Subject: servo motor for our 60 mm axes

We build small electric motors, and our machine-building customers want an AC servo motor with an encoder for light positioning axes: 400 W at 220 V, 1.27 N m at 3000 rpm, 3.81 N m for 3 seconds, and 5000 rpm at the top. We plan 20,000 a year. It sells in the middle of the market, so cost matters, but a cheap motor that comes back costs us more.

It must replace motors on existing machines, so the front is fixed. The flange is 60 mm square, with a 50 h7 pilot 3 mm high and four 5.5 mm holes on a 70 mm circle, whose M5 cap screws go in from behind. The shaft is 14 h6 and 30 mm long, with a 5 x 5 x 20 key and an M5 thread 15 mm deep in its end. Belts pull with 245 N at the middle of the key; end load is 74 N either way. The bearings should last 20,000 hours at that load and rated speed.

Behind the mounting face there is 125 mm. The body must stay within the 60 mm square, except on one side, where the cable outlets may stand up to 20 mm proud. The axis carries the motor, so keep it below 1.4 kg.

The drive sits in a cabinet and handles overload protection; no brake is needed. It expects 2500 lines as A, B and Z, plus U, V and W for commutation, all differential, on 5 V and at most 0.2 A. Two short leads end in Mini-Universal MATE-N-LOK plugs, four-pole for power and earth and fifteen-pole for the encoder.

The motor is bolted to an aluminium plate in workshops at up to 40 °C, with dust and splashing coolant: IP54, leaving out the plugs.

Our presses free only one piece a stroke, and we have no room for hand fitting of each motor.

---

**What the shaft asks for**

The front face is given, so I start at the shaft. The belt's 245 N acts 17 mm ahead of the mounting face. With bearing centres 10.3 and 76 mm behind it, the front bearing carries 245 × 93/65.7 = 347 N and the rear one 102 N. A 14 mm shaft wants a 15 mm bore behind it, so the front bearing is a 6202. The rear one can be a 6001. Bending at the front bearing is 245 × 27.3 = 6,690 N mm, or 22 MPa in the 14.5 mm run-out there, which even tripled for the notch is easy for C45, with a fatigue strength of some 250.

End load comes both ways, so one bearing must hold the shaft. I fix the rear one and let the front one float on a wave washer. The large bearing then takes the belt and the small one the thrust, and the shaft is held beside the encoder, so heat hardly changes the sensor's gap. The rear outer ring lies between a lip in the bracket and a screwed steel retainer. Its inner ring lies between a shaft shoulder and the encoder hub.

The washer gives 110 N at 2 mm. Tolerances open its room, and I expect 75 to 101 N as built, 88 on average. With 74 N pushing rearward, the rear bearing sees up to 175 N of thrust. Its equivalent load is then 0.56 × 102 + 1.6 × 175 = 337 N, and (5400/337)³ million turns at 3000 rpm is about 23,000 hours.

**Torque inside a 60 mm square**

A 55 mm bore leaves 2.5 mm of housing at the flats. I choose a 32 mm stator bore, a 31.2 mm rotor and a 38 mm stack. The rated torque is then a shear of 1.27/(2π × 0.0156² × 0.038) = 22 kPa at the rotor's surface, reasonable for a motor cooled through its flange.

A distributed winding would run smoothly, but I would allow some 15 mm for its end turns at each end. Coils on single teeth stand out only about 5 mm. The extra 20 mm would take this 111 mm body to 131, past the limit. So each of twelve teeth has its own coil. Ten poles give 60 cogging steps a turn, against 24 for eight poles.

Winding through narrow slot openings at the bore needs a needle and wastes slot room. I split the core instead: a star of twelve teeth joined by 0.5 mm bridges at the bore, wound from outside, and a yoke ring shrunk over it. The bridges leak some flux, which I accept for a full slot and simple winding. Each tooth takes 51 turns of 0.53 mm wire, four coils in series to a phase. At 0.45 N m an ampere, 2.85 A gives 1.28 N m. Back EMF at 5000 rpm is 5 × 26 = 130 V, well below the 220 V supply. But 26 V at 1000 rpm means √3 × 26/104.7 = 0.43 N m an ampere, which gives only 1.23 N m.

Copper loss is 3 × 2.85² × 1.56 = 38 W cold. The wire runs at 2.85/0.22 = 13 A/mm², which is high and relies on the mounting plate for cooling.

Star, yoke and rotor sheets are 0.5 mm M400-50A, 76 of each, stamped from strip with bonding varnish and baked into packs. Nesting all three in one progressive die would save steel, but the press frees one piece a stroke, so each has its own strip. That makes 4.56 million strokes a year, about 190 hours at 400 a minute.

Two PPS-GF40 bobbin halves cover the ends of the star, and folded aramid paper lines the slots. The rear half is moulded round 24 pins. A four-layer ring board soldered to them joins the coils, so nobody sorts wires by hand.

**Keeping the rotor together**

Ten NdFeB magnets are bonded to flats on the core. At 5000 rpm each pulls outward with about 22 N, and at peak torque the bond sees 3810/(10 × 281 × 12.5) = 0.11 MPa of shear. Both are small; a 0.2 mm glass band holds a magnet whose bond fails. A brass ring at each end is drilled for balance. The core pack presses on a knurled seat.

**The body**

The housing is a 6063-T6 extrusion, sawn and bored. In steel it would weigh about 0.26 kg more, and the motor would come to 1.47 kg. The stator is shrunk in with 0.08 mm; heating both from 20 to 95 °C loosens that by 55 × 11 × 10⁻⁶ × 75 = 0.045 mm, so 0.03 mm is left after the bore's tolerance; the yoke's has still to be set. A grooved pin clocks it to the wire slot. The corners are relieved all along, which leaves 0.5 mm beside an M5 cap head.

Front flange, rear bracket and encoder cover have hubs, ribs and pockets, so they are die-cast in A380, then machined at fits, joint faces and holes. Two sets of four M3 screws hold flange and bracket. Four M3 x 45 hold the cover through the bracket, which keeps its own four, so the cover comes off without disturbing a bearing.

**Reading the angle**

An encoder with bearings of its own brings two more bearings, a tether and an alignment job. I use a disc magnet on a brass hub at the shaft's end, facing a sensor on a round board. There is 2.7 mm between magnet and board for the sensor. Zero is written electrically while direct current holds the rotor, so nothing is turned by hand. Two line drivers send the six signals in pairs.

**Getting the leads out**

A 6.3 mm lead leaving upright needs a bend of some 25 mm, more than the 20 allowed, so both leads leave forward. In the power outlet a hexagonal ferrule crimped on the jacket lies in a moulded pocket and takes pull, push and twist; the grommet only seals. Three phase cores drop through a slot behind the stack in a glass sleeve and end on turret terminals. The earth core has slack, so it comes tight last, and ends on a bare pad of the housing.

The encoder outlet splits along its lead, so that its two pieces close over the grommet and squeeze it all round. A spare loop inside lets the cover come away with its outlet on. The outlets are glass-filled PBT. Feet round their screws stop them at 0.8 mm over 1 mm gaskets, a 20% squeeze that does not depend on the screwdriver.

A lip seal, two O-rings, grommets and soft sealant close the rest.

**Building it past the magnets**

The wound stator drops into the housing at 180 °C. The power lead is connected while the terminals still stand in the open, then the bracket goes on with its bearing. The rotor, already in the flange, enters from the front. A guided ram holds the shaft's end against the magnets' pull, and a tubular anvil through the retainer's 24 mm bore supports the rear inner ring, so no pressing force passes the balls. Encoder, cover, seal and key follow.

**Check against the request**

- Rated torque, 400 W: not shown. The constants give 1.28 or 1.23 N m against 1.27, so the magnets' flux has to be worked out, then the torque tested.
- Peak torque, 3.81 N m: to be tested. The 9 A peak would give 4.05 or 3.87 N m without saturation; I estimate 3.8 at best with it, so there is no margin. A longer stack must give some; 14 mm are free.
- 5000 rpm: to be tested. Back EMF takes 130 V of the 220, which leaves the rest for the winding's own drop.
- Shaft loads and 20,000 hours: met by calculation, about 23,000 hours at the rear bearing with the highest preload, and 40,000 at the front one.
- Front face and M5 screws: met, at the sizes asked, with 0.5 mm beside the heads.
- Length behind the face: met, 111 mm of 125.
- 60 mm square and outlets: met, 60 mm, and 15.9 mm of 20 proud at the encoder lead's collar.
- Mass: met, 1.21 kg of 1.4 by calculation.
- Leads and plugs: met, four and fifteen poles.
- Encoder signals, 5 V and 0.2 A: to be tested. The sensor and drivers aren't in the model yet.
- IP54: to be tested.
- 40 °C: to be tested. I estimate 95 °C at the frame and 112 °C in the class F winding. The nitrile seals have little to spare there: nitrile ends near 100 °C and the lip runs hotter than the frame, so the shaft seal must become FKM. A frame that hot burns a hand, so the rating plate is printed with the hot-surface symbol, and the fitting instructions, still to be written, must ask for a guard wherever people can reach the motor.
- Presses and hand fitting: met; each die frees one piece a stroke, and no motor is shimmed or filed to fit.
- Cost: not costed, which must be done before release. Three separate strips waste steel.

Two more things are tight. The lowest preload, 75 N, barely exceeds the 74 N end load, and in a hot motor the housing's growth takes about 5 N off it; once it is overcome, the rotor moves forward by the bearing's own play and about 0.05 mm more, until the lip stops it. Hot, the preload falls some 4 N short, so a washer 6 N stronger is needed; that still leaves 21,000 hours. And the power plug's 9 A rating equals the peak current, so its heating must be measured.

design.py (build123d, millimetres) builds the pieces and their assembly, and ends with product, the parts list, where each made piece names the folder of its shop programs. Its other words: bodies: what moves as one, the first standing still; joins: how the copies of a body hold; joints: a tree, each at 0 in the pose drawn; flexible: thin and springy; cables: drawn only; order: each copy with the way it comes from, and how far; show: about six seconds of the product at work; stands: false if it is held, hung or bolted down; mounted: what a wall, door or bench holds; part_of: the larger machine; in_place: wound, tied or threaded where it sits; yearly: how many are made in a year; spec: the ratings, loads, sizes and flows of such a product; drives: what moves each axis; tools: tool points with their payload; tolerances: datums, sizes and fits that matter, by piece. Part 1 of 3:

FILE: design.py
"""AC servo motor, 60 mm flange, 400 W, 220 V, twelve slots and ten poles, with a magnetic encoder and two flying leads."""
import math

from build123d import *


# Round pieces have their axis along z, with +z toward the rear and +y up. A size named ..._AT is a distance behind the mounting face.

# ---- Body
FRAME = 60  # across the flats
FLAT = 40  # width of each flat, between the corner reliefs
RELIEF_D = 60  # the reliefs clear the heads of M5 mounting screws
EDGE_R = 1.5
HOUSING_AT = 7.5
BRACKET_AT = 67.5
COVER_AT = 72.5
END_AT = 111
TIE = (17, 27)  # place of a tie screw; four, in a pinwheel
COVER_SCREW = (26, 16)  # place of a cover screw; four, in the other pinwheel
LEAD_IN = 0.5
STOCK = 0.5  # left on castings for machining
OUTSIDE_DRAFT = 1.7
INSIDE_DRAFT = 3.5
CAST_R, ROOT_R = 0.8, 0.55  # inside corners of castings: of pockets, and at the roots of ribs, bosses and spigots

# ---- Screw holes: thread, pitch, tap drill, clearance hole
M2, M2_5, M3, M5 = (2, 0.4, 1.6, 2.4), (2.5, 0.45, 2.05, 2.9), (3, 0.5, 2.5, 3.4), (5, 0.8, 4.2, 5.5)
TAPPING_HOLE = 1.8  # for 2.2 screws in plastics
DRILL_POINT = 140
M3_THREAD, M3_DRILLED = 10.5, 13  # depths of blind M3 holes

# ---- Front flange: the usual 60 mm servo face, pilot 50 h7, four holes of 5.5 on PCD 70
FLANGE_R = 4.5
EDGE_BREAK = 0.3  # round both turned faces and their mounting holes
BOLT_CIRCLE = 70
MOUNT_HOLE = 5.5
PILOT_D, PILOT_H = 49.99, 3
GROOVE_ID, GROOVE_OD, GROOVE_DEPTH = 30, 40.5, 2
TIE_POCKET_D, TIE_SEAT_AT = 7, 4
SEAL_D, SEAL_W = 24, 5
SEAL_LIP_D, SEAL_GRIP = 21, 0.2
FLANGE_FLOOR, WASHER_AT = 2, 2.8
FRONT_HUB_D, FRONT_HUB_END = 40, 14.8
FRONT_BORE, FRONT_SPIGOT_ID, FRONT_SPIGOT_H = 54, 49.2, 5
FLANGE_RIB, FLANGE_RIB_END = 2, 9
SPIGOT_PLAY = 0.03
ORING_CORD, ORING_GROOVE_W, ORING_GROOVE_DEPTH = 1, 1.35, 0.8
FRONT_ORING_AT = 9.1

# ---- Housing
HOUSING_L = BRACKET_AT - HOUSING_AT
BORE = 55
EXTRUDED_BORE = 53
WIRE_SLOT_W, WIRE_SLOT_L, WIRE_SLOT_AT = 7, 6, 61.5
WINDOW_R = 2
DOWEL_D, DOWEL_L, DOWEL_AT = 1.6, 3, 54  # under the power outlet, a grooved pin clocks the stator
DOWEL_RIDGES, DOWEL_TIP, DOWEL_HEAD_D, DOWEL_HEAD_H = 1.7, 0.5, 2.8, 1  # ISO 8746

# ---- Bearings: bore, outside, width, outside of the inner ring, ball
FRONT_BEARING = (15, 35, 11, 21.4, 6)  # 6202, clearance C3
REAR_BEARING = (12, 28, 8, 17.1, 4.8)  # 6001, clearance C3
SEAT_PLAY, JOURNAL_GRIP = 0.01, 0.006  # H7 in the housings, k5 on the shaft
WAVE_OD, WAVE_ID, WAVE_T, WAVE_HIGH = 34.6, 27.8, 0.46, 2
WAVE_FREE, WAVE_PRESS = 3.2, 0.2  # its free height, and how far it is drawn into the bearing that it presses
PRELOAD_PLACE = 0.05  # plus or minus, on each turned face that sets the wave washer's room
FRONT_BEARING_AT = WASHER_AT + WAVE_HIGH
REAR_BEARING_AT = 72
END_PLAY = 0.05  # the retainer seats on the bracket, and the wave washer keeps the rear bearing against it
RETAINER_AT = REAR_BEARING_AT + REAR_BEARING[2]
RETAINER_PLACE = 0.03  # plus or minus, on the face under the retainer, which also sets the end play

# ---- Rear bracket, from its front face
BRACKET_T = COVER_AT - BRACKET_AT
REAR_SPIGOT_H, REAR_SPIGOT_ID = 3, 52
BRACKET_FACE = RETAINER_AT - BRACKET_AT
BRACKET_END, BRACKET_WEB, BRACKET_BOSS, BRACKET_HUB = 13.5, 10, 7.5, 3
COVER_SPIGOT_END, BRACKET_RIM_D = 10.5, 52.6
REAR_HUB_D, REAR_LIP_D = 32.6, 24
REAR_ORING = 7.5  # middle of its groove
CORE_NOTCH_W, CORE_RAMP = 10, 30  # the spigot is open for the power cores, and a ramp at this angle leads them inward
BOSS_CIRCLE, BOSS_W = 36, 5.4
RETAINER_ANGLE, CARRIER_ANGLE = 90, 30  # first of three screws each
RETAINER_T, RETAINER_BORE, RETAINER_R, RETAINER_EAR = 2, 24, 14.6, 3.7

# ---- Encoder cover, from its front face
COVER_L = END_AT - COVER_AT
COVER_DRAFT, COVER_INSIDE_DRAFT = 1, 1.7
COVER_WALL, COVER_INSIDE_R, COVER_END_R = 2.5, 6, 1
COVER_BORE_DEPTH = 6
NOTCH_R, TIE_NOTCH, COVER_POCKET = 3.4, 4, 5.5
PAD_Y, PAD_W, PAD_AT = 29, 31, 78.5  # flat for the encoder outlet
WINDOW_W, WINDOW_L, WINDOW_AT = 14, 10, 98

# ---- Shaft: end 14 h6 x 30, keyway to DIN 6885, tapped M5
SHAFT_D, SHAFT_OUT, SHAFT_CHAMFER = 13.995, 30, 0.8
KEY_W, KEY_L, KEY_AT, KEYWAY_FLOOR, KEY_CHAMFER = 5, 20, -17, 4, 0.3
KEY_GRIP = 0.04  # P9
END_THREAD, END_DRILLED = 15, 18.5
COLLAR_D = 19
CORE_BORE, KNURL_GRIP = 16, 0.08  # over the crests of a straight knurl, which is drawn plain
NECK_D = 15
HUB_SEAT_D, HUB_SEAT_DEPTH, HUB_THREAD, HUB_DRILLED = 6, 3.5, 12.5, 16  # in the rear end
UNDERCUT_W, UNDERCUT_DEPTH = 1.5, 0.25  # wheel run-outs
DRAW_GAP = 0.3  # the hub bears on the bearing, not on the shaft
SHAFT_END_AT = RETAINER_AT - DRAW_GAP

# ---- Stator
SLOTS, POLES = 12, 10
SHEET, SHEETS, STACK_AT = 0.5, 76, 21  # a sheet counts with its varnish; each pack is built to its height within 0.25, by a sheet more or less
STACK = SHEET * SHEETS
STACK_MID, STACK_END = STACK_AT + STACK / 2, STACK_AT + STACK
STATOR_BORE, SHRINK_FIT = 32, 0.08
TOOTH_W, TOOTH_ROOT, TOOTH_TIP = 4.4, 16.9, 25.25
BRIDGE, BRIDGE_W = 0.5, 2.4  # joins the teeth at the bore
YOKE_FLAT, TOOTH_GRIP, TOOTH_PLAY = 24.5, 0.02, 0.1
YOKE_GROOVE_W, YOKE_GROOVE_DEPTH = 1.8, 0.75  # runs along the dowel
PUNCH_R = 0.25
LINER_T, LINER_PAST, LINER_PLAY = 0.2, 2.5, 0.25  # the liner stands out past each end of the stack, and clear of the yoke
COIL_GAP, WIRE_D, TURNS = 0.3, 0.53, 51  # 0.45 N m an ampere, 26 V at 1000 rpm, 1.56 ohms a phase
BOBBIN_DRAFT, BOBBIN_PLAY = 0.5, 0.05
CHEEK_H, CROWN_H, CROWN_R = 3.6, 1.2, 1.1  # heights of the bobbin halves count from the end of the stack
PEG_W, PEG_L = 2.5, 1.5
HORN_W, FRONT_HORN_H, REAR_HORN_H = 4.2, 5.4, 6.3  # a horn on the tip of each tooth keeps the coil's head in
HORN_NOSE = (0.6, 3.2, 1.4)  # the front horns taper to this tip over this length, and lead the yoke on
YOKE_STOP = 26.5  # the rear crowns run out to this radius
PIN_RING_ID, PIN_RING_FROM, PIN_RING_TO = 29.6, 2.7, 5  # clear of the rotor also while the wave washer is free
CHANNEL_W, CHANNEL_RIB, CHANNEL_H, CHANNEL_OUT = 6, 0.9, 7, 26.9  # on the top tooth, for the sleeve of the power cores
PIN_D, PIN_L, PIN_DEPTH, PIN_X, PIN_Y = 1, 5.5, 1.8, 15.85, 2.1
PIN_WAIST_D, PIN_WAIST_L = 0.8, 0.6
TAIL_L, TAIL_SLOPE = 6, 14  # the wire from a pin down to its coil
LINK_BOARD_OD, LINK_BOARD_ID, LINK_BOARD_T, LINK_BOARD_FLAT = 50, 22, 1.2, 23.9  # the flat keys it to the channel
LINK_BOARD_AT = STACK_END + REAR_HORN_H
PIN_HOLE, TERMINAL_HOLE, TERMINAL_CIRCLE = 1.3, 1.6, 42
TERMINAL_D, TERMINAL_POST_D, TERMINAL_H = 2.4, 1.5, 4  # the terminals stand out of the housing, where an iron reaches them
PHASE_ANGLES = {"W": 15, "U": 45, "V": 135}  # each terminal stands between two coils

# ---- Rotor
AIR_GAP, BAND_T, BOND = 0.4, 0.2, 0.05
ROTOR_D = STATOR_BORE - 2 * AIR_GAP
CORE_FLAT, MAGNET_W, MAGNET_L, MAGNET_PLAY, CORE_RIB = 12.45, 7.5, 37.5, 0.1, 0.6
STACKING_HOLE, STACKING_CIRCLE = 2, 20.4  # two pins hold the sheets in register while they are bonded
RING_D, RING_T = 28, 2
TRIM_D, TRIM_DEPTH, TRIM_POINT, TRIM_CIRCLE = 3, 0.8, 118, 22.6  # a balancing hole, worth 0.75 g mm

# ---- Encoder
HUB_FLATS, HUB_HEX_L, HUB_D, HUB_L, HUB_POCKET = 14, 5, 13, 11, 8.8
HUB_PILOT_L, HUB_PLAY, STUD_L, STUD_NECK_D, STUD_NECK_L = 3, 0.03, 10.5, 3.8, 2
DISC_D, DISC_T, DISC_PLAY = 10, 2.5, 0.05
CARRIER_D, CARRIER_PLAY, CARRIER_WALL, CARRIER_FOOT, CARRIER_H = 48, 0.2, 1.9, 2, 14
POST_CIRCLE, POST_D, POST_HOLE_DEPTH, POST_CORE = 38, 4.6, 7, 2.4
POST_ANGLE = 120  # first of two posts; the board's third foot is a brass standoff, which joins the lead's screen to the frame
STANDOFF_FLATS, STANDOFF_L, STANDOFF_STUD, STANDOFF_THREAD = 5, CARRIER_H - RETAINER_T, 6, 5
BOARD_D, BOARD_T = 44, 1.6
BOARD_AT = RETAINER_AT + CARRIER_H
SOCKET_Y, SOCKET_WAYS, SOCKET_PITCH, SOCKET_GRIP = -8, 15, 1.25, 0.08  # PicoBlade
SOCKET, SOCKET_PLUG, SOCKET_FLOOR, CONTACT_AT = (20.5, 4.2, 4.7), (19.3, 3, 4.2), 1.5, 1

# ---- Outlets: x across, y toward the rear, z up from the face that they stand on
MOULD_DRAFT, RIB_DRAFT, SHUT_OFF = 1, 0.5, 3.5  # faces on which the halves of a mould shut lean more
WALL = 1.8
GASKET_T, GASKET_GAP, GASKET_INSET = 1, 0.8, 0.2
POWER_FOOT_D, OUTLET_FOOT_D, FOOT_PLAY = 4.8, 4.2, 0.4  # a foot round each screw takes its force and sets the gasket's squeeze
ENCODER_LIP = 1.5  # the gasket keeps the cores off the edges of the window
POWER_AT, POWER_W, POWER_L, POWER_H, POWER_R = 55, 26, 24, 13, 2.5
POWER_SIDE_DRAFT, POWER_END_DRAFT = 8, 3
POWER_SLOPE = (4.5, 5)  # the back slopes from this y on the top to this z at the rear
POWER_SCREW_X, POWER_SCREW_Y, POWER_SEAT, POWER_NOTCH = 9.75, -1.5, 4.6, 5.6
POWER_LEAD_D, POWER_LEAD_Z, ARCH_W, ARCH_SET_BACK = 6.3, 6.7, 9.2, 0.8
GROMMET_W, GROMMET_L, GROMMET_SQUEEZE = 13, 3.4, 0.2  # the squeeze is on each face
FERRULE_FLATS, FERRULE_BORE, FERRULE_L, FERRULE_Y = 7.6, 5.6, 4, -2.8  # crimped on the power lead's jacket
ANCHOR_W, ANCHOR_RIB, ANCHOR_PLAY = 13.2, 1.2, 0.2  # the outlet's pocket holds the ferrule against pull, push and twist
EARTH, EARTH_ANGLE = (7.4, 6.9), 171  # the earth screw stands inside the power outlet
EARTH_PAD, EARTH_PAD_MID, EARTH_PAD_R, EARTH_PAD_DEPTH = (15.4, 7.4), (3.2, 6.6), 2.6, 0.2  # milled in the housing, and left bare of paint
OUTLET_AT, OUTLET_W, OUTLET_L, OUTLET_R = 93.5, 30, 29, 2.5
LID_FRONT, LID_OVERHANG = -8.5, 1
SPLIT_Z, SPLIT_ANGLE = 8.1, 10  # base and lid part along the rising lead
LID_TOP, LID_TAPER, LID_WALL, LID_R = 11.9, 0.5, 1.5, 0.8
OUTLET_SCREW_X, OUTLET_SCREW_YS, OUTLET_SEATS = 10.25, (-4, 10.7), (10.9, 9.9)  # front pair in counterbores, rear pair in open corners
OUTLET_BOSS, OUTLET_COUNTERBORE = 6.8, 4.6
COLLAR_R, COLLAR_FRONT, COLLAR_BACK, COLLAR_TAIL, COLLAR_TAIL_R = 6.7, -11.5, -4, 6.5, 4.6
SADDLE_W = 2 * COLLAR_R + 0.3
SIGNAL_LEAD_D = 6
BEAD_D, BEAD_NECK_D, BEAD_L, BEAD_Y = 9, 7.6, 6.5, -7.9  # grommet of the encoder lead
PLATE_W, PLATE_L, PLATE_T, PLATE_AT = 31, 39, 0.15, 2

# ---- Plugs, Mini-Universal MATE-N-LOK: the mating face at y = 0, the lead toward +y
PLUG_PITCH, SILO, SILO_L, PLUG_L = 4.14, 3.4, 10.5, 23.6
PLUG_LIP, PLUG_LIP_L = 0.7, 1.5
CAVITY_D, CAVITY_DEPTH, CONTACT_D = 2.5, 8, 1
SIGNAL_WAYS, POWER_WAYS = (5, 3), (2, 2)
PLUG_RIM = {SIGNAL_WAYS: 4, POWER_WAYS: 5.6}
SHELL_Y, SHELL_W, SHELL_L, SHELL_H, SHELL_CLAMP_H = 20.5, 23.4, 20.5, 8.4, 4.3
SHELL_SLOPE = (6.5, 13.5)
SHELL_WALL, SHELL_PLAY, SHELL_GRIP, SHELL_SPIGOT = 1.5, 0.1, 0.7, 1
SHELL_SCREW, SHELL_SEAT = (-6.7, 17), 2.6
POWER_CORE_D, SIGNAL_CORE_D = 1.5, 0.8

# ---- Sleeve of the three phase cores: down through the slot, back along the channel, and inward behind the connection board
CORE_BEND = 3 * POWER_CORE_D
SLEEVE_WALL, SLEEVE_AT, SLEEVE_Y, SLEEVE_RISE, SLEEVE_TURN = 0.3, 60, 26.25, 1, 60


def lean(height, angle):
    return height * math.tan(math.radians(angle))


def polar(radius, angle):
    return radius * math.cos(math.radians(angle)), radius * math.sin(math.radians(angle))


def turned(point, angle):
    (c, s), (x, y) = polar(1, angle), point[:2]
    return (x * c - y * s, x * s + y * c, *point[2:])


def around(points, count):
    """The points, repeated count times round the axis."""
    return [turned(p, 360 * k / count) for k in range(count) for p in points]


def outline(points, plane=Plane.XY):
    """A polygon; a third number rounds that corner."""
    with BuildSketch(plane) as sketch:
        Polygon(*[p[:2] for p in points], align=None)
        for radius in {p[2] for p in points if len(p) > 2}:
            corners = [Vector(*p[:2]) for p in points if p[2:] == (radius,)]
            fillet([v for v in sketch.vertices() if any((Vector(v) - c).length < 1e-6 for c in corners)], radius)
    return sketch.sketch


def section(*points):
    """A half section (r, z), to be revolved about z."""
    return outline(points, Plane.XZ)


def blind_hole(screw, thread, drilled, face=0, way=1):
    """Half section of a tapped blind hole that runs from z = face."""
    d, _, drill, _ = screw
    steps = [(0, 0), (d / 2, 0), (d / 2, thread), (drill / 2, thread), (drill / 2, drilled), (0, drilled + lean(drill / 2, 90 - DRILL_POINT / 2))]
    return section(*[(r, face + way * z) for r, z in steps])


def body_outline(inset=0, z=0):
    """The cross-shaped outline that housing, bracket and cover share."""
    with BuildSketch(Plane.XY.offset(z)) as sketch:
        for size in ((FRAME, FLAT), (FLAT, FRAME)):
            RectangleRounded(size[0] - 2 * inset, size[1] - 2 * inset, EDGE_R)
        Circle(RELIEF_D / 2 - inset - 0.01)
        fillet([v for v in sketch.vertices() if abs(Vector(v).length - (RELIEF_D / 2 - inset - 0.01)) < 1e-4], EDGE_R)
    return sketch.sketch


def corner_notches(screw, z):
    """Room for four screw heads, each open to the two outer faces of its corner."""
    reach = 4 * NOTCH_R
    with BuildSketch(Plane.XY.offset(z)) as sketch:
        with Locations(*around([(screw[0] - NOTCH_R + reach / 2, screw[1] - NOTCH_R + reach / 2)], 4)):
            RectangleRounded(reach, reach, NOTCH_R)
    return sketch.sketch


def oring_groove(diameter, middle):
    bottom, half = diameter / 2 - ORING_GROOVE_DEPTH, ORING_GROOVE_W / 2
    return section((bottom, middle - half), (diameter / 2, middle - half), (diameter / 2, middle + half), (bottom, middle + half))


TIES, COVER_SCREWS = around([TIE], 4), around([COVER_SCREW], 4)
MOUNTS = around([polar(BOLT_CIRCLE / 2, 45)], 4)
RETAINER_SCREWS = around([polar(BOSS_CIRCLE / 2, RETAINER_ANGLE)], 3)
CARRIER_SCREWS = around([polar(BOSS_CIRCLE / 2, CARRIER_ANGLE)], 3)
POSTS, STANDOFF = around([polar(POST_CIRCLE / 2, POST_ANGLE)], 3)[:2], RETAINER_SCREWS[2]
PINS = around([(PIN_X, -PIN_Y), (PIN_X, PIN_Y)], SLOTS)
TERMINALS = {phase: polar(TERMINAL_CIRCLE / 2, angle) for phase, angle in PHASE_ANGLES.items()}
POWER_SCREWS = [(side * POWER_SCREW_X, POWER_SCREW_Y) for side in (-1, 1)]
OUTLET_HEADS = [(side * OUTLET_SCREW_X, y, z) for y, z in zip(OUTLET_SCREW_YS, OUTLET_SEATS) for side in (-1, 1)]
OUTLET_SCREWS = [head[:2] for head in OUTLET_HEADS]
OUTSIDE = FRAME  # a radius that clears the whole body


# ======== Aluminium pieces

def flange_casting():
    """The front flange as it leaves the die, parted at its rear face."""
    parting, spigot_end = HOUSING_AT + STOCK, HOUSING_AT + FRONT_SPIGOT_H + STOCK
    pilot, spigot, seat = PILOT_D / 2 + STOCK, FRONT_BORE / 2 + STOCK, FRONT_BEARING[1] / 2 - STOCK / 2
    seal, groove_floor, wall = SEAL_D / 2 - STOCK, GROOVE_DEPTH - PILOT_H, lean(GROOVE_DEPTH, 8)
    with BuildPart() as casting:
        with BuildSketch(Plane.XY.offset(parting)):
            RectangleRounded(FRAME, FRAME, FLANGE_R)
        extrude(amount=-parting - STOCK, taper=OUTSIDE_DRAFT)
        revolve(section((0, -PILOT_H), (pilot, -PILOT_H), (pilot + 0.15, 0), (0, 0)), Axis.Z)
        fillet(casting.edges(Select.NEW), ROOT_R)
        revolve(section((0, HOUSING_AT), (spigot + 0.2, HOUSING_AT), (spigot, spigot_end), (0, spigot_end)), Axis.Z)
        fillet(casting.edges(Select.NEW), ROOT_R)
        # ring groove in the pilot
        revolve(section((GROOVE_ID / 2, -PILOT_H), (GROOVE_OD / 2, -PILOT_H), (GROOVE_OD / 2 - wall, groove_floor, CAST_R), (GROOVE_ID / 2 + wall, groove_floor, CAST_R)), Axis.Z, mode=Mode.SUBTRACT)
        # pocket round the bearing hub, and the hub with four ribs
        floor = FRONT_SPIGOT_ID / 2 - lean(spigot_end - FLANGE_FLOOR, INSIDE_DRAFT)
        root = FRONT_HUB_D / 2 + lean(FRONT_HUB_END - FLANGE_FLOOR, OUTSIDE_DRAFT)
        revolve(section((0, FLANGE_FLOOR), (root, FLANGE_FLOOR), (FRONT_HUB_D / 2, FRONT_HUB_END), (0, FRONT_HUB_END)), Axis.Z)
        revolve(section((root, FLANGE_FLOOR, CAST_R), (floor, FLANGE_FLOOR, CAST_R), (FRONT_SPIGOT_ID / 2, spigot_end),
                        (FRONT_SPIGOT_ID / 2, FRONT_HUB_END), (FRONT_HUB_D / 2, FRONT_HUB_END)), Axis.Z, mode=Mode.SUBTRACT)
        with BuildSketch(Plane.XY.offset(FLANGE_RIB_END)):
            with PolarLocations((FRONT_HUB_D + FRONT_SPIGOT_ID) / 4, 4, 45):
                Rectangle((FRONT_SPIGOT_ID - FRONT_HUB_D) / 2 + 1, FLANGE_RIB)
        extrude(amount=FLANGE_FLOOR - FLANGE_RIB_END - STOCK, taper=-INSIDE_DRAFT)
        fillet(casting.edges(Select.NEW), ROOT_R)
        # cored bores for seal and bearing
        shoulder = SEAL_W - PILOT_H - STOCK
        revolve(section((0, -PILOT_H), (seal + 0.2, -PILOT_H), (seal - 0.1, shoulder, 0.5), (SEAL_LIP_D / 2 - STOCK, shoulder), (SEAL_LIP_D / 2 - STOCK + 0.2, WASHER_AT + STOCK),
                        (seat - lean(FRONT_HUB_END - WASHER_AT, 3), WASHER_AT + STOCK, CAST_R), (seat, FRONT_HUB_END), (0, FRONT_HUB_END)), Axis.Z, mode=Mode.SUBTRACT)
        # cored mounting holes
        with BuildSketch(Plane.XY.offset(parting)):
            with Locations(*MOUNTS):
                Circle(MOUNT_HOLE / 2 - STOCK / 2)
        extrude(amount=-parting - STOCK, taper=INSIDE_DRAFT, mode=Mode.SUBTRACT)
        # pockets for the heads of the tie screws, open to the side
        with BuildSketch(Plane.XY.offset(TIE_SEAT_AT)):
            with PolarLocations(0, 4):
                with Locations((TIE[0], TIE[1] + TIE_POCKET_D / 2)):
                    SlotCenterToCenter(TIE_POCKET_D, TIE_POCKET_D - 0.4, rotation=90)
        extrude(amount=-TIE_SEAT_AT - STOCK, taper=-5, mode=Mode.SUBTRACT)
    return casting.part


def flange_front_cut():
    """Turned outline (r, z) of pilot and mounting face, from the tip."""
    r = PILOT_D / 2
    return [(r - LEAD_IN, -PILOT_H), (r, LEAD_IN - PILOT_H), (r, 0)]


def flange_rear_cut():
    """Turned outline (r, z) of the spigot and the face behind it, from the tip."""
    r, end = (FRONT_BORE - SPIGOT_PLAY) / 2, HOUSING_AT + FRONT_SPIGOT_H
    return [(r - LEAD_IN, end), (r, end - LEAD_IN), (r, HOUSING_AT)]


def flange_bearing_cut():
    """Bored outline (r, z) of the bearing seat and the lip, from the mouth."""
    r = (FRONT_BEARING[1] + SEAT_PLAY) / 2
    return [(r + LEAD_IN, FRONT_HUB_END), (r, FRONT_HUB_END - LEAD_IN), (r, WASHER_AT), (SEAL_LIP_D / 2, WASHER_AT), (SEAL_LIP_D / 2, 0)]


def flange_seal_cut():
    """Bored outline (r, z) of the seal's seat, from the mouth."""
    r = SEAL_D / 2
    return [(r + 0.3, -PILOT_H), (r, 0.6 - PILOT_H), (r, SEAL_W - PILOT_H)]


def flange_face(flange, z):
    """The mounting face or the rear face."""
    return next(face for face in flange.faces().filter_by(Plane.XY) if abs(face.center().Z - z) < 1e-6)


def make_front_flange():
    front, rear, bearing, seal = flange_front_cut(), flange_rear_cut(), flange_bearing_cut(), flange_seal_cut()
    with BuildPart() as flange:
        add(flange_casting())
        revolve(section(*front, (OUTSIDE, 0), (OUTSIDE, -PILOT_H)), Axis.Z, mode=Mode.SUBTRACT)
        inner = FRONT_SPIGOT_ID / 2 - 1
        revolve(section((inner, rear[0][1]), *rear, (OUTSIDE, HOUSING_AT), (OUTSIDE, FRONT_HUB_END), (inner, FRONT_HUB_END)), Axis.Z, mode=Mode.SUBTRACT)
        revolve(oring_groove(FRONT_BORE, FRONT_ORING_AT), Axis.Z, mode=Mode.SUBTRACT)
        for bore in (bearing, seal):
            revolve(section((0, bore[0][1]), *bore, (0, bore[-1][1])), Axis.Z, mode=Mode.SUBTRACT)
        with Locations(*MOUNTS):
            Hole(MOUNT_HOLE / 2)
        with Locations(*TIES):
            Hole(M3[3] / 2)
        for z in (0, HOUSING_AT):
            face = flange_face(flange.part, z)
            mouths = [edge for edge in face.edges().filter_by(GeomType.CIRCLE) if math.isclose(edge.radius, MOUNT_HOLE / 2)]
            chamfer(face.outer_wire().edges() + mouths, EDGE_BREAK)
    return flange.part


def housing_bore():
    """Bored outline (r, z), from the rear: the stator stops on the shoulder."""
    rear, front, shoulder = BORE / 2, FRONT_BORE / 2, STACK_AT - HOUSING_AT
    return [(rear + 0.3, HOUSING_L), (rear, HOUSING_L - 0.6), (rear, shoulder), (front, shoulder), (front, 0.6), (front + 0.3, 0)]


def make_housing():
    top = Plane((0, FRAME / 2, POWER_AT - HOUSING_AT), x_dir=(-1, 0, 0), z_dir=(0, 1, 0))  # with the coordinates of the power outlet
    with BuildPart() as housing:
        extrude(body_outline(), amount=HOUSING_L)
        revolve(section((0, HOUSING_L), *housing_bore(), (0, 0)), Axis.Z, mode=Mode.SUBTRACT)
        for places, face, way in ((TIES, 0, 1), (TIES + COVER_SCREWS, HOUSING_L, -1)):
            hole = revolve(blind_hole(M3, M3_THREAD, M3_DRILLED, face, way), Axis.Z, mode=Mode.PRIVATE)
            with Locations(*places):
                add(hole, mode=Mode.SUBTRACT)
        with BuildSketch(top):
            with Locations(EARTH_PAD_MID):
                RectangleRounded(*EARTH_PAD, EARTH_PAD_R)
        extrude(amount=-EARTH_PAD_DEPTH, mode=Mode.SUBTRACT)
        with BuildSketch(top):
            with Locations((0, WIRE_SLOT_AT - POWER_AT)):
                RectangleRounded(WIRE_SLOT_W, WIRE_SLOT_L, WINDOW_R)
            with Locations(*POWER_SCREWS):
                Circle(M2_5[0] / 2)
            with Locations(EARTH):
                Circle(M3[0] / 2)
            with Locations((0, DOWEL_AT - POWER_AT)):
                Circle(DOWEL_D / 2)
        extrude(amount=-FRAME / 4, mode=Mode.SUBTRACT)
    return housing.part


def bracket_casting():
    """The rear bracket as it leaves the die, parted at its front face."""
    spigot, tip, end = BORE / 2 + STOCK, -REAR_SPIGOT_H - STOCK, BRACKET_END + STOCK
    seat, lip, shoulder = REAR_BEARING[1] / 2 - STOCK / 2, REAR_LIP_D / 2 - STOCK, REAR_BEARING_AT - BRACKET_AT + STOCK
    hub, recess, face = REAR_HUB_D / 2, CARRIER_D / 2 - STOCK, BRACKET_FACE + STOCK
    rim, step = BRACKET_RIM_D / 2 + STOCK, COVER_SPIGOT_END + STOCK
    with BuildPart() as casting:
        loft([body_outline(0, -STOCK), body_outline(lean(BRACKET_T + 2 * STOCK, OUTSIDE_DRAFT), BRACKET_T + STOCK)], ruled=True)
        revolve(section((0, tip), (spigot, tip), (spigot + 0.2, 0), (spigot + 0.2, BRACKET_T), (spigot, step), (rim + 0.1, step, ROOT_R), (rim, end), (0, end)), Axis.Z)
        fillet(casting.edges(Select.NEW), ROOT_R)
        # hollow side, toward the winding
        revolve(section((0, tip), (REAR_SPIGOT_ID / 2, tip), (REAR_SPIGOT_ID / 2 - lean(BRACKET_WEB - tip, INSIDE_DRAFT), BRACKET_WEB, CAST_R),
                        (hub + lean(BRACKET_WEB - BRACKET_HUB, INSIDE_DRAFT), BRACKET_WEB, CAST_R), (hub, BRACKET_HUB), (0, BRACKET_HUB)), Axis.Z, mode=Mode.SUBTRACT)
        with BuildSketch(Plane.XY.offset(BRACKET_BOSS)):
            with PolarLocations(BOSS_CIRCLE / 2 - 1, 6, CARRIER_ANGLE):
                SlotCenterToCenter(2, BOSS_W)
        extrude(amount=BRACKET_WEB - BRACKET_BOSS + STOCK, taper=-6)
        fillet(casting.edges(Select.NEW), ROOT_R)
        # notch and ramp for the power cores
        inside, ramp_end = BORE / 2 - lean(BRACKET_T + 1, CORE_RAMP), BRACKET_T + 1
        with BuildPart(mode=Mode.SUBTRACT):
            extrude(outline([(inside, tip), (FRAME / 2, tip), (FRAME / 2, -STOCK), (BORE / 2 + lean(STOCK, CORE_RAMP), -STOCK), (inside, ramp_end)], Plane.YZ), amount=CORE_NOTCH_W, both=True)
            with BuildSketch(Plane.XY.offset(tip)):
                Rectangle(CORE_NOTCH_W, 2 * FRAME)
            extrude(amount=ramp_end - tip, taper=INSIDE_DRAFT, mode=Mode.INTERSECT)
        # cored bearing bore and recess for the encoder carrier
        revolve(section((0, BRACKET_HUB), (lip, BRACKET_HUB), (lip + 0.2, shoulder), (seat - lean(face - shoulder, INSIDE_DRAFT), shoulder, 0.5),
                        (seat, face), (recess - 0.1, face, ROOT_R), (recess, end), (0, end)), Axis.Z, mode=Mode.SUBTRACT)
    return casting.part


def bracket_front_cut():
    """Turned outline (r, z) of the spigot toward the housing, from the tip."""
    r = (BORE - SPIGOT_PLAY) / 2
    return [(r - 0.3, -REAR_SPIGOT_H), (r, 0.3 - REAR_SPIGOT_H), (r, 0)]


def bracket_rear_cut():
    """Turned outline (r, z) of the rim and the spigot toward the cover, from the tip."""
    r, rim = (BORE - SPIGOT_PLAY) / 2, BRACKET_RIM_D / 2
    return [(rim - 0.3, BRACKET_END), (rim, BRACKET_END - 0.3), (rim, COVER_SPIGOT_END), (r - LEAD_IN, COVER_SPIGOT_END), (r, COVER_SPIGOT_END - LEAD_IN), (r, BRACKET_T)]


def bracket_bore():
    """Bored outline (r, z) of recess, bearing seat and lip, from the rear."""
    r, shoulder = (REAR_BEARING[1] + SEAT_PLAY) / 2, REAR_BEARING_AT - END_PLAY - BRACKET_AT
    return [(CARRIER_D / 2 + 0.3, BRACKET_END), (CARRIER_D / 2, BRACKET_END - 0.3), (CARRIER_D / 2, BRACKET_FACE), (r + 0.3, BRACKET_FACE),
            (r, BRACKET_FACE - 0.3), (r, shoulder), (REAR_LIP_D / 2, shoulder), (REAR_LIP_D / 2, BRACKET_HUB)]


def make_rear_bracket():
    with BuildPart() as bracket:
        add(bracket_casting())
        for cut, way in ((bracket_front_cut(), -1), (bracket_rear_cut(), 1)):
            tip, past = cut[0][1], cut[0][1] + way
            revolve(section((0, tip), *cut, (OUTSIDE, cut[-1][1]), (OUTSIDE, past), (0, past)), Axis.Z, mode=Mode.SUBTRACT)
        revolve(section((0, BRACKET_END), *bracket_bore(), (0, BRACKET_HUB)), Axis.Z, mode=Mode.SUBTRACT)
        revolve(oring_groove(BORE, REAR_ORING), Axis.Z, mode=Mode.SUBTRACT)
        with Locations(*TIES, *COVER_SCREWS):
            Hole(M3[3] / 2)
        with Locations(*RETAINER_SCREWS, *CARRIER_SCREWS):
            Hole(M2_5[0] / 2)
    return bracket.part


def cover_casting():
    """The encoder cover as it leaves the die, parted at its open face."""
    mouth, floor = BORE / 2 - STOCK / 2, COVER_L - COVER_WALL
    with BuildPart() as casting:
        loft([body_outline(0, -STOCK), body_outline(lean(COVER_L, COVER_DRAFT), COVER_L)], ruled=True)
        fillet(casting.faces().sort_by(Axis.Z)[-1].edges(), COVER_END_R)
        revolve(section((0, -STOCK), (mouth, -STOCK), (mouth - lean(floor, COVER_INSIDE_DRAFT), floor, COVER_INSIDE_R), (0, floor)), Axis.Z, mode=Mode.SUBTRACT)
        extrude(corner_notches(TIE, TIE_NOTCH), amount=-TIE_NOTCH - STOCK, taper=-INSIDE_DRAFT, mode=Mode.SUBTRACT)
        extrude(corner_notches(COVER_SCREW, COVER_L - COVER_POCKET), amount=COVER_POCKET + 1, taper=-INSIDE_DRAFT, mode=Mode.SUBTRACT)
    return casting.part


def cover_bore():
    """Bored outline (r, z) of the seat for the bracket's spigot, from the mouth."""
    return [(BORE / 2 + 0.3, 0), (BORE / 2, 0.6), (BORE / 2, COVER_BORE_DEPTH)]


def make_encoder_cover():
    pad = Plane((0, PAD_Y, -COVER_AT), x_dir=(-1, 0, 0), z_dir=(0, 1, 0))
    with BuildPart() as cover:
        add(cover_casting())
        revolve(section((0, -1), (OUTSIDE, -1), (OUTSIDE, 0), *cover_bore(), (0, COVER_BORE_DEPTH)), Axis.Z, mode=Mode.SUBTRACT)
        with Locations(*COVER_SCREWS):
            Hole(M3[3] / 2)
        with BuildSketch(pad):
            with Locations((0, PAD_AT)):
                RectangleRounded(PAD_W, 2 * COVER_L, OUTLET_R, align=(Align.CENTER, Align.MIN))
        extrude(amount=1, mode=Mode.SUBTRACT)
        with BuildSketch(pad):
            with Locations((0, WINDOW_AT)):
                RectangleRounded(WINDOW_W, WINDOW_L, WINDOW_R)
            with Locations(*[(x, OUTLET_AT + y) for x, y in OUTLET_SCREWS]):
                Circle(M2[0] / 2)
        extrude(amount=-FRAME / 8, mode=Mode.SUBTRACT)
    return cover.part


# ======== Rotor

def shaft_front(stock=0):
    """Outline (r, z) from the tip to the collar; stock is left on the faces that are ground."""
    out, journal, shoulder = SHAFT_D / 2 + stock, (FRONT_BEARING[0] + JOURNAL_GRIP) / 2 + stock, FRONT_BEARING_AT + FRONT_BEARING[2]
    step = FRONT_BEARING_AT - 1
    return [(SHAFT_D / 2 - SHAFT_CHAMFER, -SHAFT_OUT), (out, SHAFT_CHAMFER + stock - SHAFT_OUT), (out, step), (journal, FRONT_BEARING_AT), (journal, shoulder), (COLLAR_D / 2, shoulder)]


def shaft_rear(stock=0):
    """Outline (r, z) from the rear end to the collar"""
    journal, seat = (REAR_BEARING[0] + JOURNAL_GRIP) / 2 + stock, (CORE_BORE + KNURL_GRIP) / 2
    seat_end, collar = STACK_END + RING_T + 0.5, STACK_AT - RING_T
    return [(journal - stock - LEAD_IN, SHAFT_END_AT), (journal, SHAFT_END_AT - LEAD_IN - stock), (journal, REAR_BEARING_AT),
            (NECK_D / 2, REAR_BEARING_AT), (NECK_D / 2, seat_end + 1), (seat, seat_end), (seat, collar), (COLLAR_D / 2, collar)]


UNDERCUTS = [(FRONT_BEARING[0], FRONT_BEARING_AT + FRONT_BEARING[2] - UNDERCUT_W), (REAR_BEARING[0], REAR_BEARING_AT)]  # journal, and where its run-out begins
CENTRES = (M5[0] / 2 + 0.3, HUB_SEAT_D / 2 + LEAD_IN)  # radii of the 60 degree centres, front and rear


def make_shaft():
    with BuildPart() as shaft:
        revolve(section((0, -SHAFT_OUT), *shaft_front(), *shaft_rear()[::-1], (0, SHAFT_END_AT)), Axis.Z)
        for d, z in UNDERCUTS:
            revolve(section((d / 2 - UNDERCUT_DEPTH, z), (d / 2 + 1, z), (d / 2 + 1, z + UNDERCUT_W), (d / 2 - UNDERCUT_DEPTH, z + UNDERCUT_W)), Axis.Z, mode=Mode.SUBTRACT)
        revolve(blind_hole(M5, END_THREAD, END_DRILLED, -SHAFT_OUT), Axis.Z, mode=Mode.SUBTRACT)
        revolve(blind_hole(M5, HUB_THREAD, HUB_DRILLED, SHAFT_END_AT, -1), Axis.Z, mode=Mode.SUBTRACT)
        with Locations((0, 0, SHAFT_END_AT)):
            Hole(HUB_SEAT_D / 2, HUB_SEAT_DEPTH)
        for mouth, face, way in zip(CENTRES, (-SHAFT_OUT, SHAFT_END_AT), (1, -1)):
            revolve(section((0, face), (mouth, face), (0, face + way * lean(mouth, 60))), Axis.Z, mode=Mode.SUBTRACT)
        with BuildSketch(Plane((0, KEYWAY_FLOOR, KEY_AT), x_dir=(0, 0, 1), z_dir=(0, 1, 0))):
            SlotCenterToCenter(KEY_L - KEY_W + 2 * KEY_GRIP, KEY_W - KEY_GRIP)
        extrude(amount=KEY_W, mode=Mode.SUBTRACT)
    return shaft.part


def rotor_outline():
    """Ten flats for the magnets, with a rib between each two."""
    half = (MAGNET_W + MAGNET_PLAY) / 2
    return around([(CORE_FLAT + CORE_RIB, -half, PUNCH_R), (CORE_FLAT, -half), (CORE_FLAT, half), (CORE_FLAT + CORE_RIB, half, PUNCH_R)], POLES)


def make_rotor_lamination():
    with BuildPart() as sheet:
        extrude(outline(rotor_outline()), amount=SHEET)
        Hole(CORE_BORE / 2)
        with PolarLocations(STACKING_CIRCLE / 2, 2):
            Hole(STACKING_HOLE / 2)
    return sheet.part


def make_balancing_ring():
    """The finished rotor is balanced in two planes to G2.5, 0.8 g mm each, by drilling its rings: one usual hole is drawn"""
    with BuildPart() as ring:
        with BuildSketch():
            Circle(RING_D / 2)
            Circle(CORE_BORE / 2, mode=Mode.SUBTRACT)
        extrude(amount=RING_T)
        with Locations((TRIM_CIRCLE / 2, 0, RING_T - TRIM_DEPTH)):
            Cylinder(TRIM_D / 2, TRIM_DEPTH, align=(Align.CENTER, Align.CENTER, Align.MIN), mode=Mode.SUBTRACT)
            Cone(0, TRIM_D / 2, lean(TRIM_D / 2, 90 - TRIM_POINT / 2), align=(Align.CENTER, Align.CENTER, Align.MAX), mode=Mode.SUBTRACT)
    return ring.part


def make_rotor_magnet():
    with BuildPart() as magnet:
        with BuildSketch():
            Circle(ROTOR_D / 2 - BAND_T)
            with Locations((CORE_FLAT + BOND, 0)):
                Rectangle(CORE_FLAT, MAGNET_W, align=(Align.MIN, Align.CENTER), mode=Mode.INTERSECT)
        extrude(amount=MAGNET_L / 2, both=True)
    return magnet.part


def make_magnet_adhesive():  # the film that bonds the magnets to the core, and carries the torque
    with BuildPart() as film:
        with BuildSketch():
            add(outline(rotor_outline()))
            offset(amount=BOND)
            add(outline(rotor_outline()), mode=Mode.SUBTRACT)
        extrude(amount=MAGNET_L / 2, both=True)
    return film.part


def make_magnet_band():
    with BuildPart() as band:
        with BuildSketch():
            Circle(ROTOR_D / 2)
            Circle(ROTOR_D / 2 - BAND_T, mode=Mode.SUBTRACT)
        extrude(amount=MAGNET_L / 2, both=True)
    return band.part


def hub_stud():
    """Outline (r, z) of the M5 stud and the pilot, from the tip; z = 0 bears on the rear bearing."""
    stud, pilot = M5[0] / 2, (HUB_SEAT_D - HUB_PLAY) / 2
    return [(stud - 0.6, -STUD_L), (stud, 0.6 - STUD_L), (stud, -HUB_PILOT_L), (pilot - 0.3, -HUB_PILOT_L), (pilot, 0.3 - HUB_PILOT_L), (pilot, 0),
            (HUB_FLATS / 2 - 0.1, 0), (HUB_FLATS / 2 + 1.4, lean(1.5, 30))]


def hub_nose():
    """Outline (r, z) of the round end that carries the magnet, from its face."""
    return [(HUB_D / 2 - 0.3, HUB_L), (HUB_D / 2, HUB_L - 0.3), (HUB_D / 2, HUB_HEX_L), (HUB_FLATS / 2 - 0.1, HUB_HEX_L), (HUB_FLATS / 2 + 1.4, HUB_HEX_L - lean(1.5, 30))]


def hub_pocket():
    """Outline (r, z) of the magnet's pocket, from the mouth."""
    pocket = (DISC_D + DISC_PLAY) / 2
    return [(pocket + 0.3, HUB_L), (pocket, HUB_L - 0.3), (pocket, HUB_POCKET)]


def make_encoder_hub():  # it screws into the shaft, and comes off with its magnet
    neck = (-HUB_PILOT_L - STUD_NECK_L, -HUB_PILOT_L)
    with BuildPart() as hub:
        with BuildSketch():
            RegularPolygon(HUB_FLATS / 2, 6, major_radius=False)
        extrude(amount=HUB_L, both=True)
        revolve(section((0, -STUD_L), *hub_stud(), *hub_nose()[::-1], *hub_pocket(), (0, HUB_POCKET)), Axis.Z, mode=Mode.INTERSECT)
        revolve(section((STUD_NECK_D / 2, neck[0]), (M5[0], neck[0]), (M5[0], neck[1]), (STUD_NECK_D / 2, neck[1])), Axis.Z, mode=Mode.SUBTRACT)
    return hub.part


# ======== Stator

def star_outline():
    """Twelve straight teeth, whose shoes thin down to a bridge between each two."""
    half, pitch, bridge = TOOTH_W / 2, 180 / SLOTS, STATOR_BORE / 2 + BRIDGE
    return around([turned((bridge, BRIDGE_W / 2), -pitch), (TOOTH_ROOT, -half), (TOOTH_TIP + TOOTH_GRIP, -half, PUNCH_R),
                   (TOOTH_TIP + TOOTH_GRIP, half, PUNCH_R), (TOOTH_ROOT, half), turned((bridge, -BRIDGE_W / 2), pitch)], SLOTS)


def yoke_opening():
    """Twelve flats, each with a notch for the tip of a tooth."""
    half = (TOOTH_W + TOOTH_PLAY) / 2
    return around([(YOKE_FLAT, -half, PUNCH_R), (TOOTH_TIP, -half, PUNCH_R), (TOOTH_TIP, half, PUNCH_R), (YOKE_FLAT, half, PUNCH_R), (YOKE_FLAT, lean(YOKE_FLAT, 180 / SLOTS))], SLOTS)


def yoke_groove():
    """The punch for the groove in the top of the rim."""
    half, floor, past = YOKE_GROOVE_W / 2, BORE / 2 - YOKE_GROOVE_DEPTH, BORE / 2 + SHEET
    return [(x, y, PUNCH_R) for x, y in ((half, floor), (half, past), (-half, past), (-half, floor))]


def make_tooth_lamination():
    with BuildPart() as sheet:
        extrude(outline(star_outline()), amount=SHEET)
        Hole(STATOR_BORE / 2)
    return sheet.part


def make_yoke_lamination():
    with BuildPart() as sheet:
        with BuildSketch():
            Circle((BORE + SHRINK_FIT) / 2)
            add(outline(yoke_opening()), mode=Mode.SUBTRACT)
            add(outline(yoke_groove()), mode=Mode.SUBTRACT)
        extrude(amount=SHEET)
    return sheet.part


# The two halves of the bobbin cover the ends of the tooth star, each with z = 0 on its end.
HORN_IN, HORN_OUT = YOKE_FLAT - LINER_PLAY, TOOTH_TIP - BOBBIN_PLAY
BOBBIN_PINS = [(*xy, PIN_RING_TO - PIN_DEPTH) for xy in PINS]


def bobbin_half(cheek, reach):
    """A ring for the inner cheek, a round crown for the end of each tooth, and a peg for the bottom of each slot."""
    bore, floor, ridge = STATOR_BORE / 2 + BOBBIN_PLAY, STATOR_BORE / 2 + BRIDGE + BOBBIN_PLAY, TOOTH_ROOT / polar(1, 180 / SLOTS)[0] - BOBBIN_PLAY
    flank = ridge - lean(PEG_W / 2, 180 / SLOTS)
    crown = outline([(-TOOTH_W / 2, 0), (TOOTH_W / 2, 0), (TOOTH_W / 2, CROWN_H, CROWN_R), (-TOOTH_W / 2, CROWN_H, CROWN_R)], Plane.YZ.offset(bore))
    with BuildPart() as half:
        with BuildSketch():
            RegularPolygon(TOOTH_ROOT, SLOTS, major_radius=False, rotation=180 / SLOTS)
        extrude(amount=cheek, taper=BOBBIN_DRAFT)
        arm = extrude(crown, amount=reach - bore, mode=Mode.PRIVATE)
        with PolarLocations(0, SLOTS):
            add(arm)
        with BuildSketch():
            with PolarLocations(0, SLOTS, 180 / SLOTS):
                Polygon((floor, -PEG_W / 2), (flank, -PEG_W / 2), (ridge, 0), (flank, PEG_W / 2), (floor, PEG_W / 2), align=None)
        extrude(amount=-PEG_L, taper=BOBBIN_DRAFT)
    return half.part


def horn_section(z, thick=None, wide=HORN_W):
    """A horn at this height; its inner face keeps the draft."""
    inset = lean(z, BOBBIN_DRAFT)
    with BuildSketch(Plane.XY.offset(z)) as sketch:
        with Locations((HORN_IN + inset, 0)):
            RectangleRounded(thick or HORN_OUT - HORN_IN - 2 * inset, wide - 2 * inset, PUNCH_R, align=(Align.MIN, Align.CENTER))
    return sketch.sketch


def bobbin_bore(height):
    """Half section of the room for the rotor."""
    bore = STATOR_BORE / 2 + BOBBIN_PLAY
    return [(0, 0), (bore, 0), (bore - lean(height, BOBBIN_DRAFT), height)]


def make_front_bobbin_half():
    thick, wide, nose = HORN_NOSE
    with BuildPart() as half:
        add(bobbin_half(CHEEK_H, (HORN_IN + HORN_OUT) / 2))
        horn = loft([horn_section(0), horn_section(FRONT_HORN_H - nose), horn_section(FRONT_HORN_H, thick, wide)], ruled=True, mode=Mode.PRIVATE)
        with PolarLocations(0, SLOTS):
            add(horn)
        revolve(section(*bobbin_bore(CHEEK_H), (0, CHEEK_H)), Axis.Z, mode=Mode.SUBTRACT)
    return half.part


def make_rear_bobbin_half():
    """Its cheek carries the pins, its horns the connection board, and its crowns stop the yoke."""
    ring, pin = PIN_RING_ID / 2, make_bobbin_pin()
    with BuildPart() as half:
        add(bobbin_half(PIN_RING_TO, YOKE_STOP))
        horn = loft([horn_section(0), horn_section(REAR_HORN_H)], ruled=True, mode=Mode.PRIVATE)
        with PolarLocations(0, SLOTS - 1, 90 + 360 / SLOTS, 360 - 360 / SLOTS):
            add(horn)
        with BuildPart():  # the channel takes the place of the top horn
            with BuildSketch():
                with Locations((0, HORN_IN)):
                    RectangleRounded(CHANNEL_W + 2 * CHANNEL_RIB, CHANNEL_OUT - HORN_IN, PUNCH_R, align=(Align.CENTER, Align.MIN))
            extrude(amount=CHANNEL_H, taper=BOBBIN_DRAFT)
            with BuildSketch():
                with Locations((0, HORN_OUT)):
                    RectangleRounded(CHANNEL_W, CHANNEL_W, 2 * PUNCH_R, align=(Align.CENTER, Align.MIN))
            extrude(amount=CHANNEL_H, taper=-BOBBIN_DRAFT, mode=Mode.SUBTRACT)
        revolve(section(*bobbin_bore(PIN_RING_FROM), (ring + lean(PIN_RING_TO - PIN_RING_FROM, BOBBIN_DRAFT), PIN_RING_FROM), (ring, PIN_RING_TO), (0, PIN_RING_TO)), Axis.Z, mode=Mode.SUBTRACT)
        with Locations(*BOBBIN_PINS):  # moulded in
            add(pin, mode=Mode.SUBTRACT)
    return half.part


# Liner and coil lie along x, on their tooth, with z = 0 at the middle of the stack.
WINDING_IN, WINDING_OUT = TOOTH_ROOT + LINER_T, HORN_IN - LINER_T


def coil_half_width(x):
    return lean(x, 180 / SLOTS) - COIL_GAP


def round_the_tooth(x, build):
    """The section of a tooth with its two crowns, and so much laid round it."""
    with BuildSketch(Plane.YZ.offset(x)) as sketch:
        RectangleRounded(TOOTH_W + 2 * build, STACK + 2 * (CROWN_H + build), CROWN_R + build)
    return sketch.sketch


def make_slot_liner():
    """Paper is wrapped round the tooth; after winding, its flaps are folded shut over both sides of the coil, which so touches neither iron nor the next coil."""
    with BuildPart() as liner:
        with BuildSketch():
            window = Polygon(*[(x, side * coil_half_width(x)) for x, side in ((WINDING_IN, -1), (WINDING_OUT, -1), (WINDING_OUT, 1), (WINDING_IN, 1))], align=None)
            offset(amount=LINER_T, kind=Kind.INTERSECTION)
            add(window, mode=Mode.SUBTRACT)
        extrude(amount=STACK / 2 + LINER_PAST, both=True)
        extrude(round_the_tooth(TOOTH_ROOT, LINER_T), amount=HORN_IN - TOOTH_ROOT)
        extrude(round_the_tooth(TOOTH_ROOT, 0), amount=HORN_IN - TOOTH_ROOT, mode=Mode.SUBTRACT)
    return liner.part

def make_coil():  # wound on its tooth in layers, every second coil the other way round, with both ends wrapped round the pins
    wrap_z = (STACK + PIN_RING_TO + REAR_HORN_H) / 2
    with BuildPart() as coil:
        loft([round_the_tooth(x, coil_half_width(x) - TOOTH_W / 2) for x in (WINDING_IN, WINDING_OUT)], ruled=True)
        extrude(round_the_tooth(WINDING_IN, LINER_T), amount=WINDING_OUT - WINDING_IN, mode=Mode.SUBTRACT)
        with Locations(*[(PIN_X, side * PIN_Y, wrap_z) for side in (-1, 1)]):
            Cylinder(PIN_D / 2 + WIRE_D, 2 * WIRE_D)
            Cylinder(WIRE_D / 2, TAIL_L, rotation=(0, 90 + TAIL_SLOPE, 0), align=(Align.CENTER, Align.CENTER, Align.MIN))
            Cylinder(PIN_D / 2, 4 * WIRE_D, mode=Mode.SUBTRACT)
    return coil.part


def make_bobbin_pin():
    with BuildPart() as pin:
        Cylinder(PIN_D / 2, PIN_L, align=(Align.CENTER, Align.CENTER, Align.MIN))
        chamfer(pin.edges().filter_by(GeomType.CIRCLE), 0.15)
        with BuildSketch(Plane.XY.offset(PIN_DEPTH / 2)):  # the waist anchors it in the bobbin
            Circle(PIN_D)
            Circle(PIN_WAIST_D / 2, mode=Mode.SUBTRACT)
        extrude(amount=PIN_WAIST_L / 2, both=True, mode=Mode.SUBTRACT)
    return pin.part


def make_connection_board():
    with BuildPart() as board:
        with BuildSketch():
            Circle(LINK_BOARD_OD / 2)
            Circle(LINK_BOARD_ID / 2, mode=Mode.SUBTRACT)
            with Locations((0, LINK_BOARD_FLAT)):
                Rectangle(LINK_BOARD_OD, LINK_BOARD_OD, align=(Align.CENTER, Align.MIN), mode=Mode.SUBTRACT)
            with Locations(*PINS):
                Circle(PIN_HOLE / 2, mode=Mode.SUBTRACT)
            with Locations(*TERMINALS.values()):
                Circle(TERMINAL_HOLE / 2, mode=Mode.SUBTRACT)
        extrude(amount=LINK_BOARD_T)
    return board.part


def make_phase_terminal():  # a turret that stands on the board at z = 0
    shank, collar, post = TERMINAL_HOLE / 2 - 0.03, TERMINAL_D / 2, TERMINAL_POST_D / 2
    with BuildPart() as terminal:
        revolve(section((0, -LINK_BOARD_T - 0.3), (shank - 0.3, -LINK_BOARD_T - 0.3), (shank, -LINK_BOARD_T), (shank, 0), (collar, 0), (collar, 1), (post, 1),
                        (post, TERMINAL_H - 0.5), (collar, TERMINAL_H - 0.5), (collar, TERMINAL_H), (0, TERMINAL_H)), Axis.Z)
    return terminal.part


def sleeve_way():
    """Places (y, z) along the sleeve's middle, from the outlet inward, each with its heading."""
    bend_at = STACK_END + CHANNEL_H
    y, z = polar(CORE_BEND, SLEEVE_TURN)
    return [((SLEEVE_Y + CORE_BEND + SLEEVE_RISE, SLEEVE_AT), (-1, 0)), ((SLEEVE_Y + CORE_BEND, SLEEVE_AT), (-1, 0)), ((SLEEVE_Y, SLEEVE_AT + CORE_BEND), (0, 1)),
            ((SLEEVE_Y, bend_at), (0, 1)), ((SLEEVE_Y - CORE_BEND + y, bend_at + z), polar(1, 90 + SLEEVE_TURN))]


def make_core_sleeve():  # it lies flat round the three phase cores
    top, down, back, inward, end = (place for place, _ in sleeve_way())
    with BuildPart() as sleeve:
        with BuildLine(Plane.YZ):
            Line(top, down)
            TangentArc(down, back, tangent=(-1, 0))
            Line(back, inward)
            TangentArc(inward, end, tangent=(0, 1))
        with BuildSketch(Plane((0, *top), x_dir=(1, 0, 0), z_dir=(0, -1, 0))):
            SlotCenterToCenter(2 * POWER_CORE_D, POWER_CORE_D + 2 * SLEEVE_WALL)
            SlotCenterToCenter(2 * POWER_CORE_D, POWER_CORE_D, mode=Mode.SUBTRACT)
        sweep()
    return sleeve.part


# ======== Retainer and encoder

def retainer_outline():
    """A ring with three ears: the sides are tangent to both."""
    tangent = math.degrees(math.acos((RETAINER_R - RETAINER_EAR) / (BOSS_CIRCLE / 2)))
    reach = lambda angle: RETAINER_R / math.cos(math.radians(angle))
    return around([(*polar(reach(tangent), RETAINER_ANGLE), RETAINER_EAR), (*polar(reach(60 - tangent), RETAINER_ANGLE + 60), RETAINER_R)], 3)


def make_bearing_retainer():
    with BuildPart() as retainer:
        extrude(outline(retainer_outline()), amount=RETAINER_T)
        Hole(RETAINER_BORE / 2)
        with Locations(*RETAINER_SCREWS):
            Hole(M2_5[3] / 2)
    return retainer.part


def make_encoder_carrier():
    foot, high = (CARRIER_D - CARRIER_PLAY) / 2, CARRIER_H + BOARD_T
    rim = foot + lean(high, 0.6)
    with BuildPart() as carrier:
        revolve(section((foot - CARRIER_WALL, 0), (foot - 0.3, 0), (foot, 0.3), (rim, high), (rim - CARRIER_WALL, high)), Axis.Z)
        # three feet, and two posts for the board
        for circle, angle, count, width, top in ((BOSS_CIRCLE, CARRIER_ANGLE, 3, BOSS_W, CARRIER_FOOT), (POST_CIRCLE, POST_ANGLE, len(POSTS), POST_D, CARRIER_H)):
            with BuildSketch(Plane.XY.offset(top)):
                with PolarLocations(circle / 2, count, angle, 360 * count / 3):
                    Circle(width / 2)
                    Rectangle(foot - CARRIER_WALL / 2 - circle / 2, width if top == CARRIER_FOOT else WALL, align=(Align.MIN, Align.CENTER))
            extrude(amount=-top, taper=-0.6)
            fillet([e for e in carrier.edges(Select.NEW) if e.center().Z < CARRIER_H - 1], 0.5)
        with Locations(*CARRIER_SCREWS):
            Hole(M2_5[3] / 2)
        with Locations(*POSTS):
            Hole(TAPPING_HOLE / 2)
            Cone(POST_CORE / 2 + 0.1, POST_CORE / 2, CARRIER_H - POST_HOLE_DEPTH, align=(Align.CENTER, Align.CENTER, Align.MIN), mode=Mode.SUBTRACT)
    return carrier.part


def make_encoder_board():
    with BuildPart() as board:
        with BuildSketch():
            Circle(BOARD_D / 2)
            with Locations(*POSTS):
                Circle(M2[3] / 2, mode=Mode.SUBTRACT)
            with Locations(STANDOFF):
                Circle(M2_5[3] / 2, mode=Mode.SUBTRACT)
        extrude(amount=BOARD_T)
    return board.part


SOCKET_XS = [(k - (SOCKET_WAYS - 1) / 2) * SOCKET_PITCH for k in range(SOCKET_WAYS)]


def make_board_socket():
    with BuildPart() as socket:
        Box(*SOCKET, align=(Align.CENTER, Align.CENTER, Align.MIN))
        with Locations((0, 0, SOCKET_FLOOR)):
            Box(*SOCKET_PLUG, align=(Align.CENTER, Align.CENTER, Align.MIN), mode=Mode.SUBTRACT)
            with Locations((0, SOCKET[1] / 2)):
                Box(SOCKET[0] / 2, SOCKET[1] / 2, SOCKET[2], align=(Align.CENTER, Align.CENTER, Align.MIN), mode=Mode.SUBTRACT)  # keyway
    return socket.part


def make_board_plug():
    with BuildPart() as plug:
        Box(SOCKET_PLUG[0] + SOCKET_GRIP, *SOCKET_PLUG[1:], align=(Align.CENTER, Align.CENTER, Align.MIN))  # its ends are the friction lock
        Box(SOCKET[0] / 2 - 0.2, SOCKET[1] / 2, SOCKET_PLUG[2], align=(Align.CENTER, Align.MIN, Align.MIN))  # key
        with Locations(*[(x, 0, CONTACT_AT) for x in SOCKET_XS]):
            Box(0.9, 1.2, SOCKET_PLUG[2], align=(Align.CENTER, Align.CENTER, Align.MIN), mode=Mode.SUBTRACT)
    return plug.part


# ======== Outlets

def power_room(wall):
    """The power outlet's outside, or with a wall the room inside it."""
    side, end = lean(POWER_H - GASKET_GAP, POWER_SIDE_DRAFT), lean(POWER_H - GASKET_GAP, POWER_END_DRAFT)
    top, back = Vector(0, POWER_SLOPE[0], POWER_H), Vector(0, POWER_L / 2, POWER_SLOPE[1])
    slope = Plane(top, z_dir=Vector(1, 0, 0).cross(back - top))
    with BuildPart() as room:
        for z, x, y in ((GASKET_GAP, 0, 0), (POWER_H - wall, side, end)):
            with BuildSketch(Plane.XY.offset(z)):
                RectangleRounded(POWER_W - 2 * (x + wall), POWER_L - 2 * (y + wall), POWER_R - wall)
        loft(ruled=True)
        split(bisect_by=slope.offset(-wall), keep=Keep.BOTTOM)
    return room.part


def arch(width, y):
    """The opening for the power lead: round above, and open to the underside."""
    foot = lean(POWER_LEAD_Z, MOULD_DRAFT)
    with BuildSketch(Plane.XZ.offset(-y)) as sketch:
        Polygon((-width / 2 - foot, GASKET_GAP), (width / 2 + foot, GASKET_GAP), (width / 2, POWER_LEAD_Z), (-width / 2, POWER_LEAD_Z), align=None)
        with Locations((0, POWER_LEAD_Z)):
            Circle(width / 2)
    return sketch.sketch


def screw_notches(width, z):
    with BuildSketch(Plane.XY.offset(z)) as sketch:
        with Locations(*[(x + math.copysign(POWER_NOTCH, x), y) for x, y in POWER_SCREWS]):
            SlotCenterToCenter(2 * POWER_NOTCH, width)
    return sketch.sketch
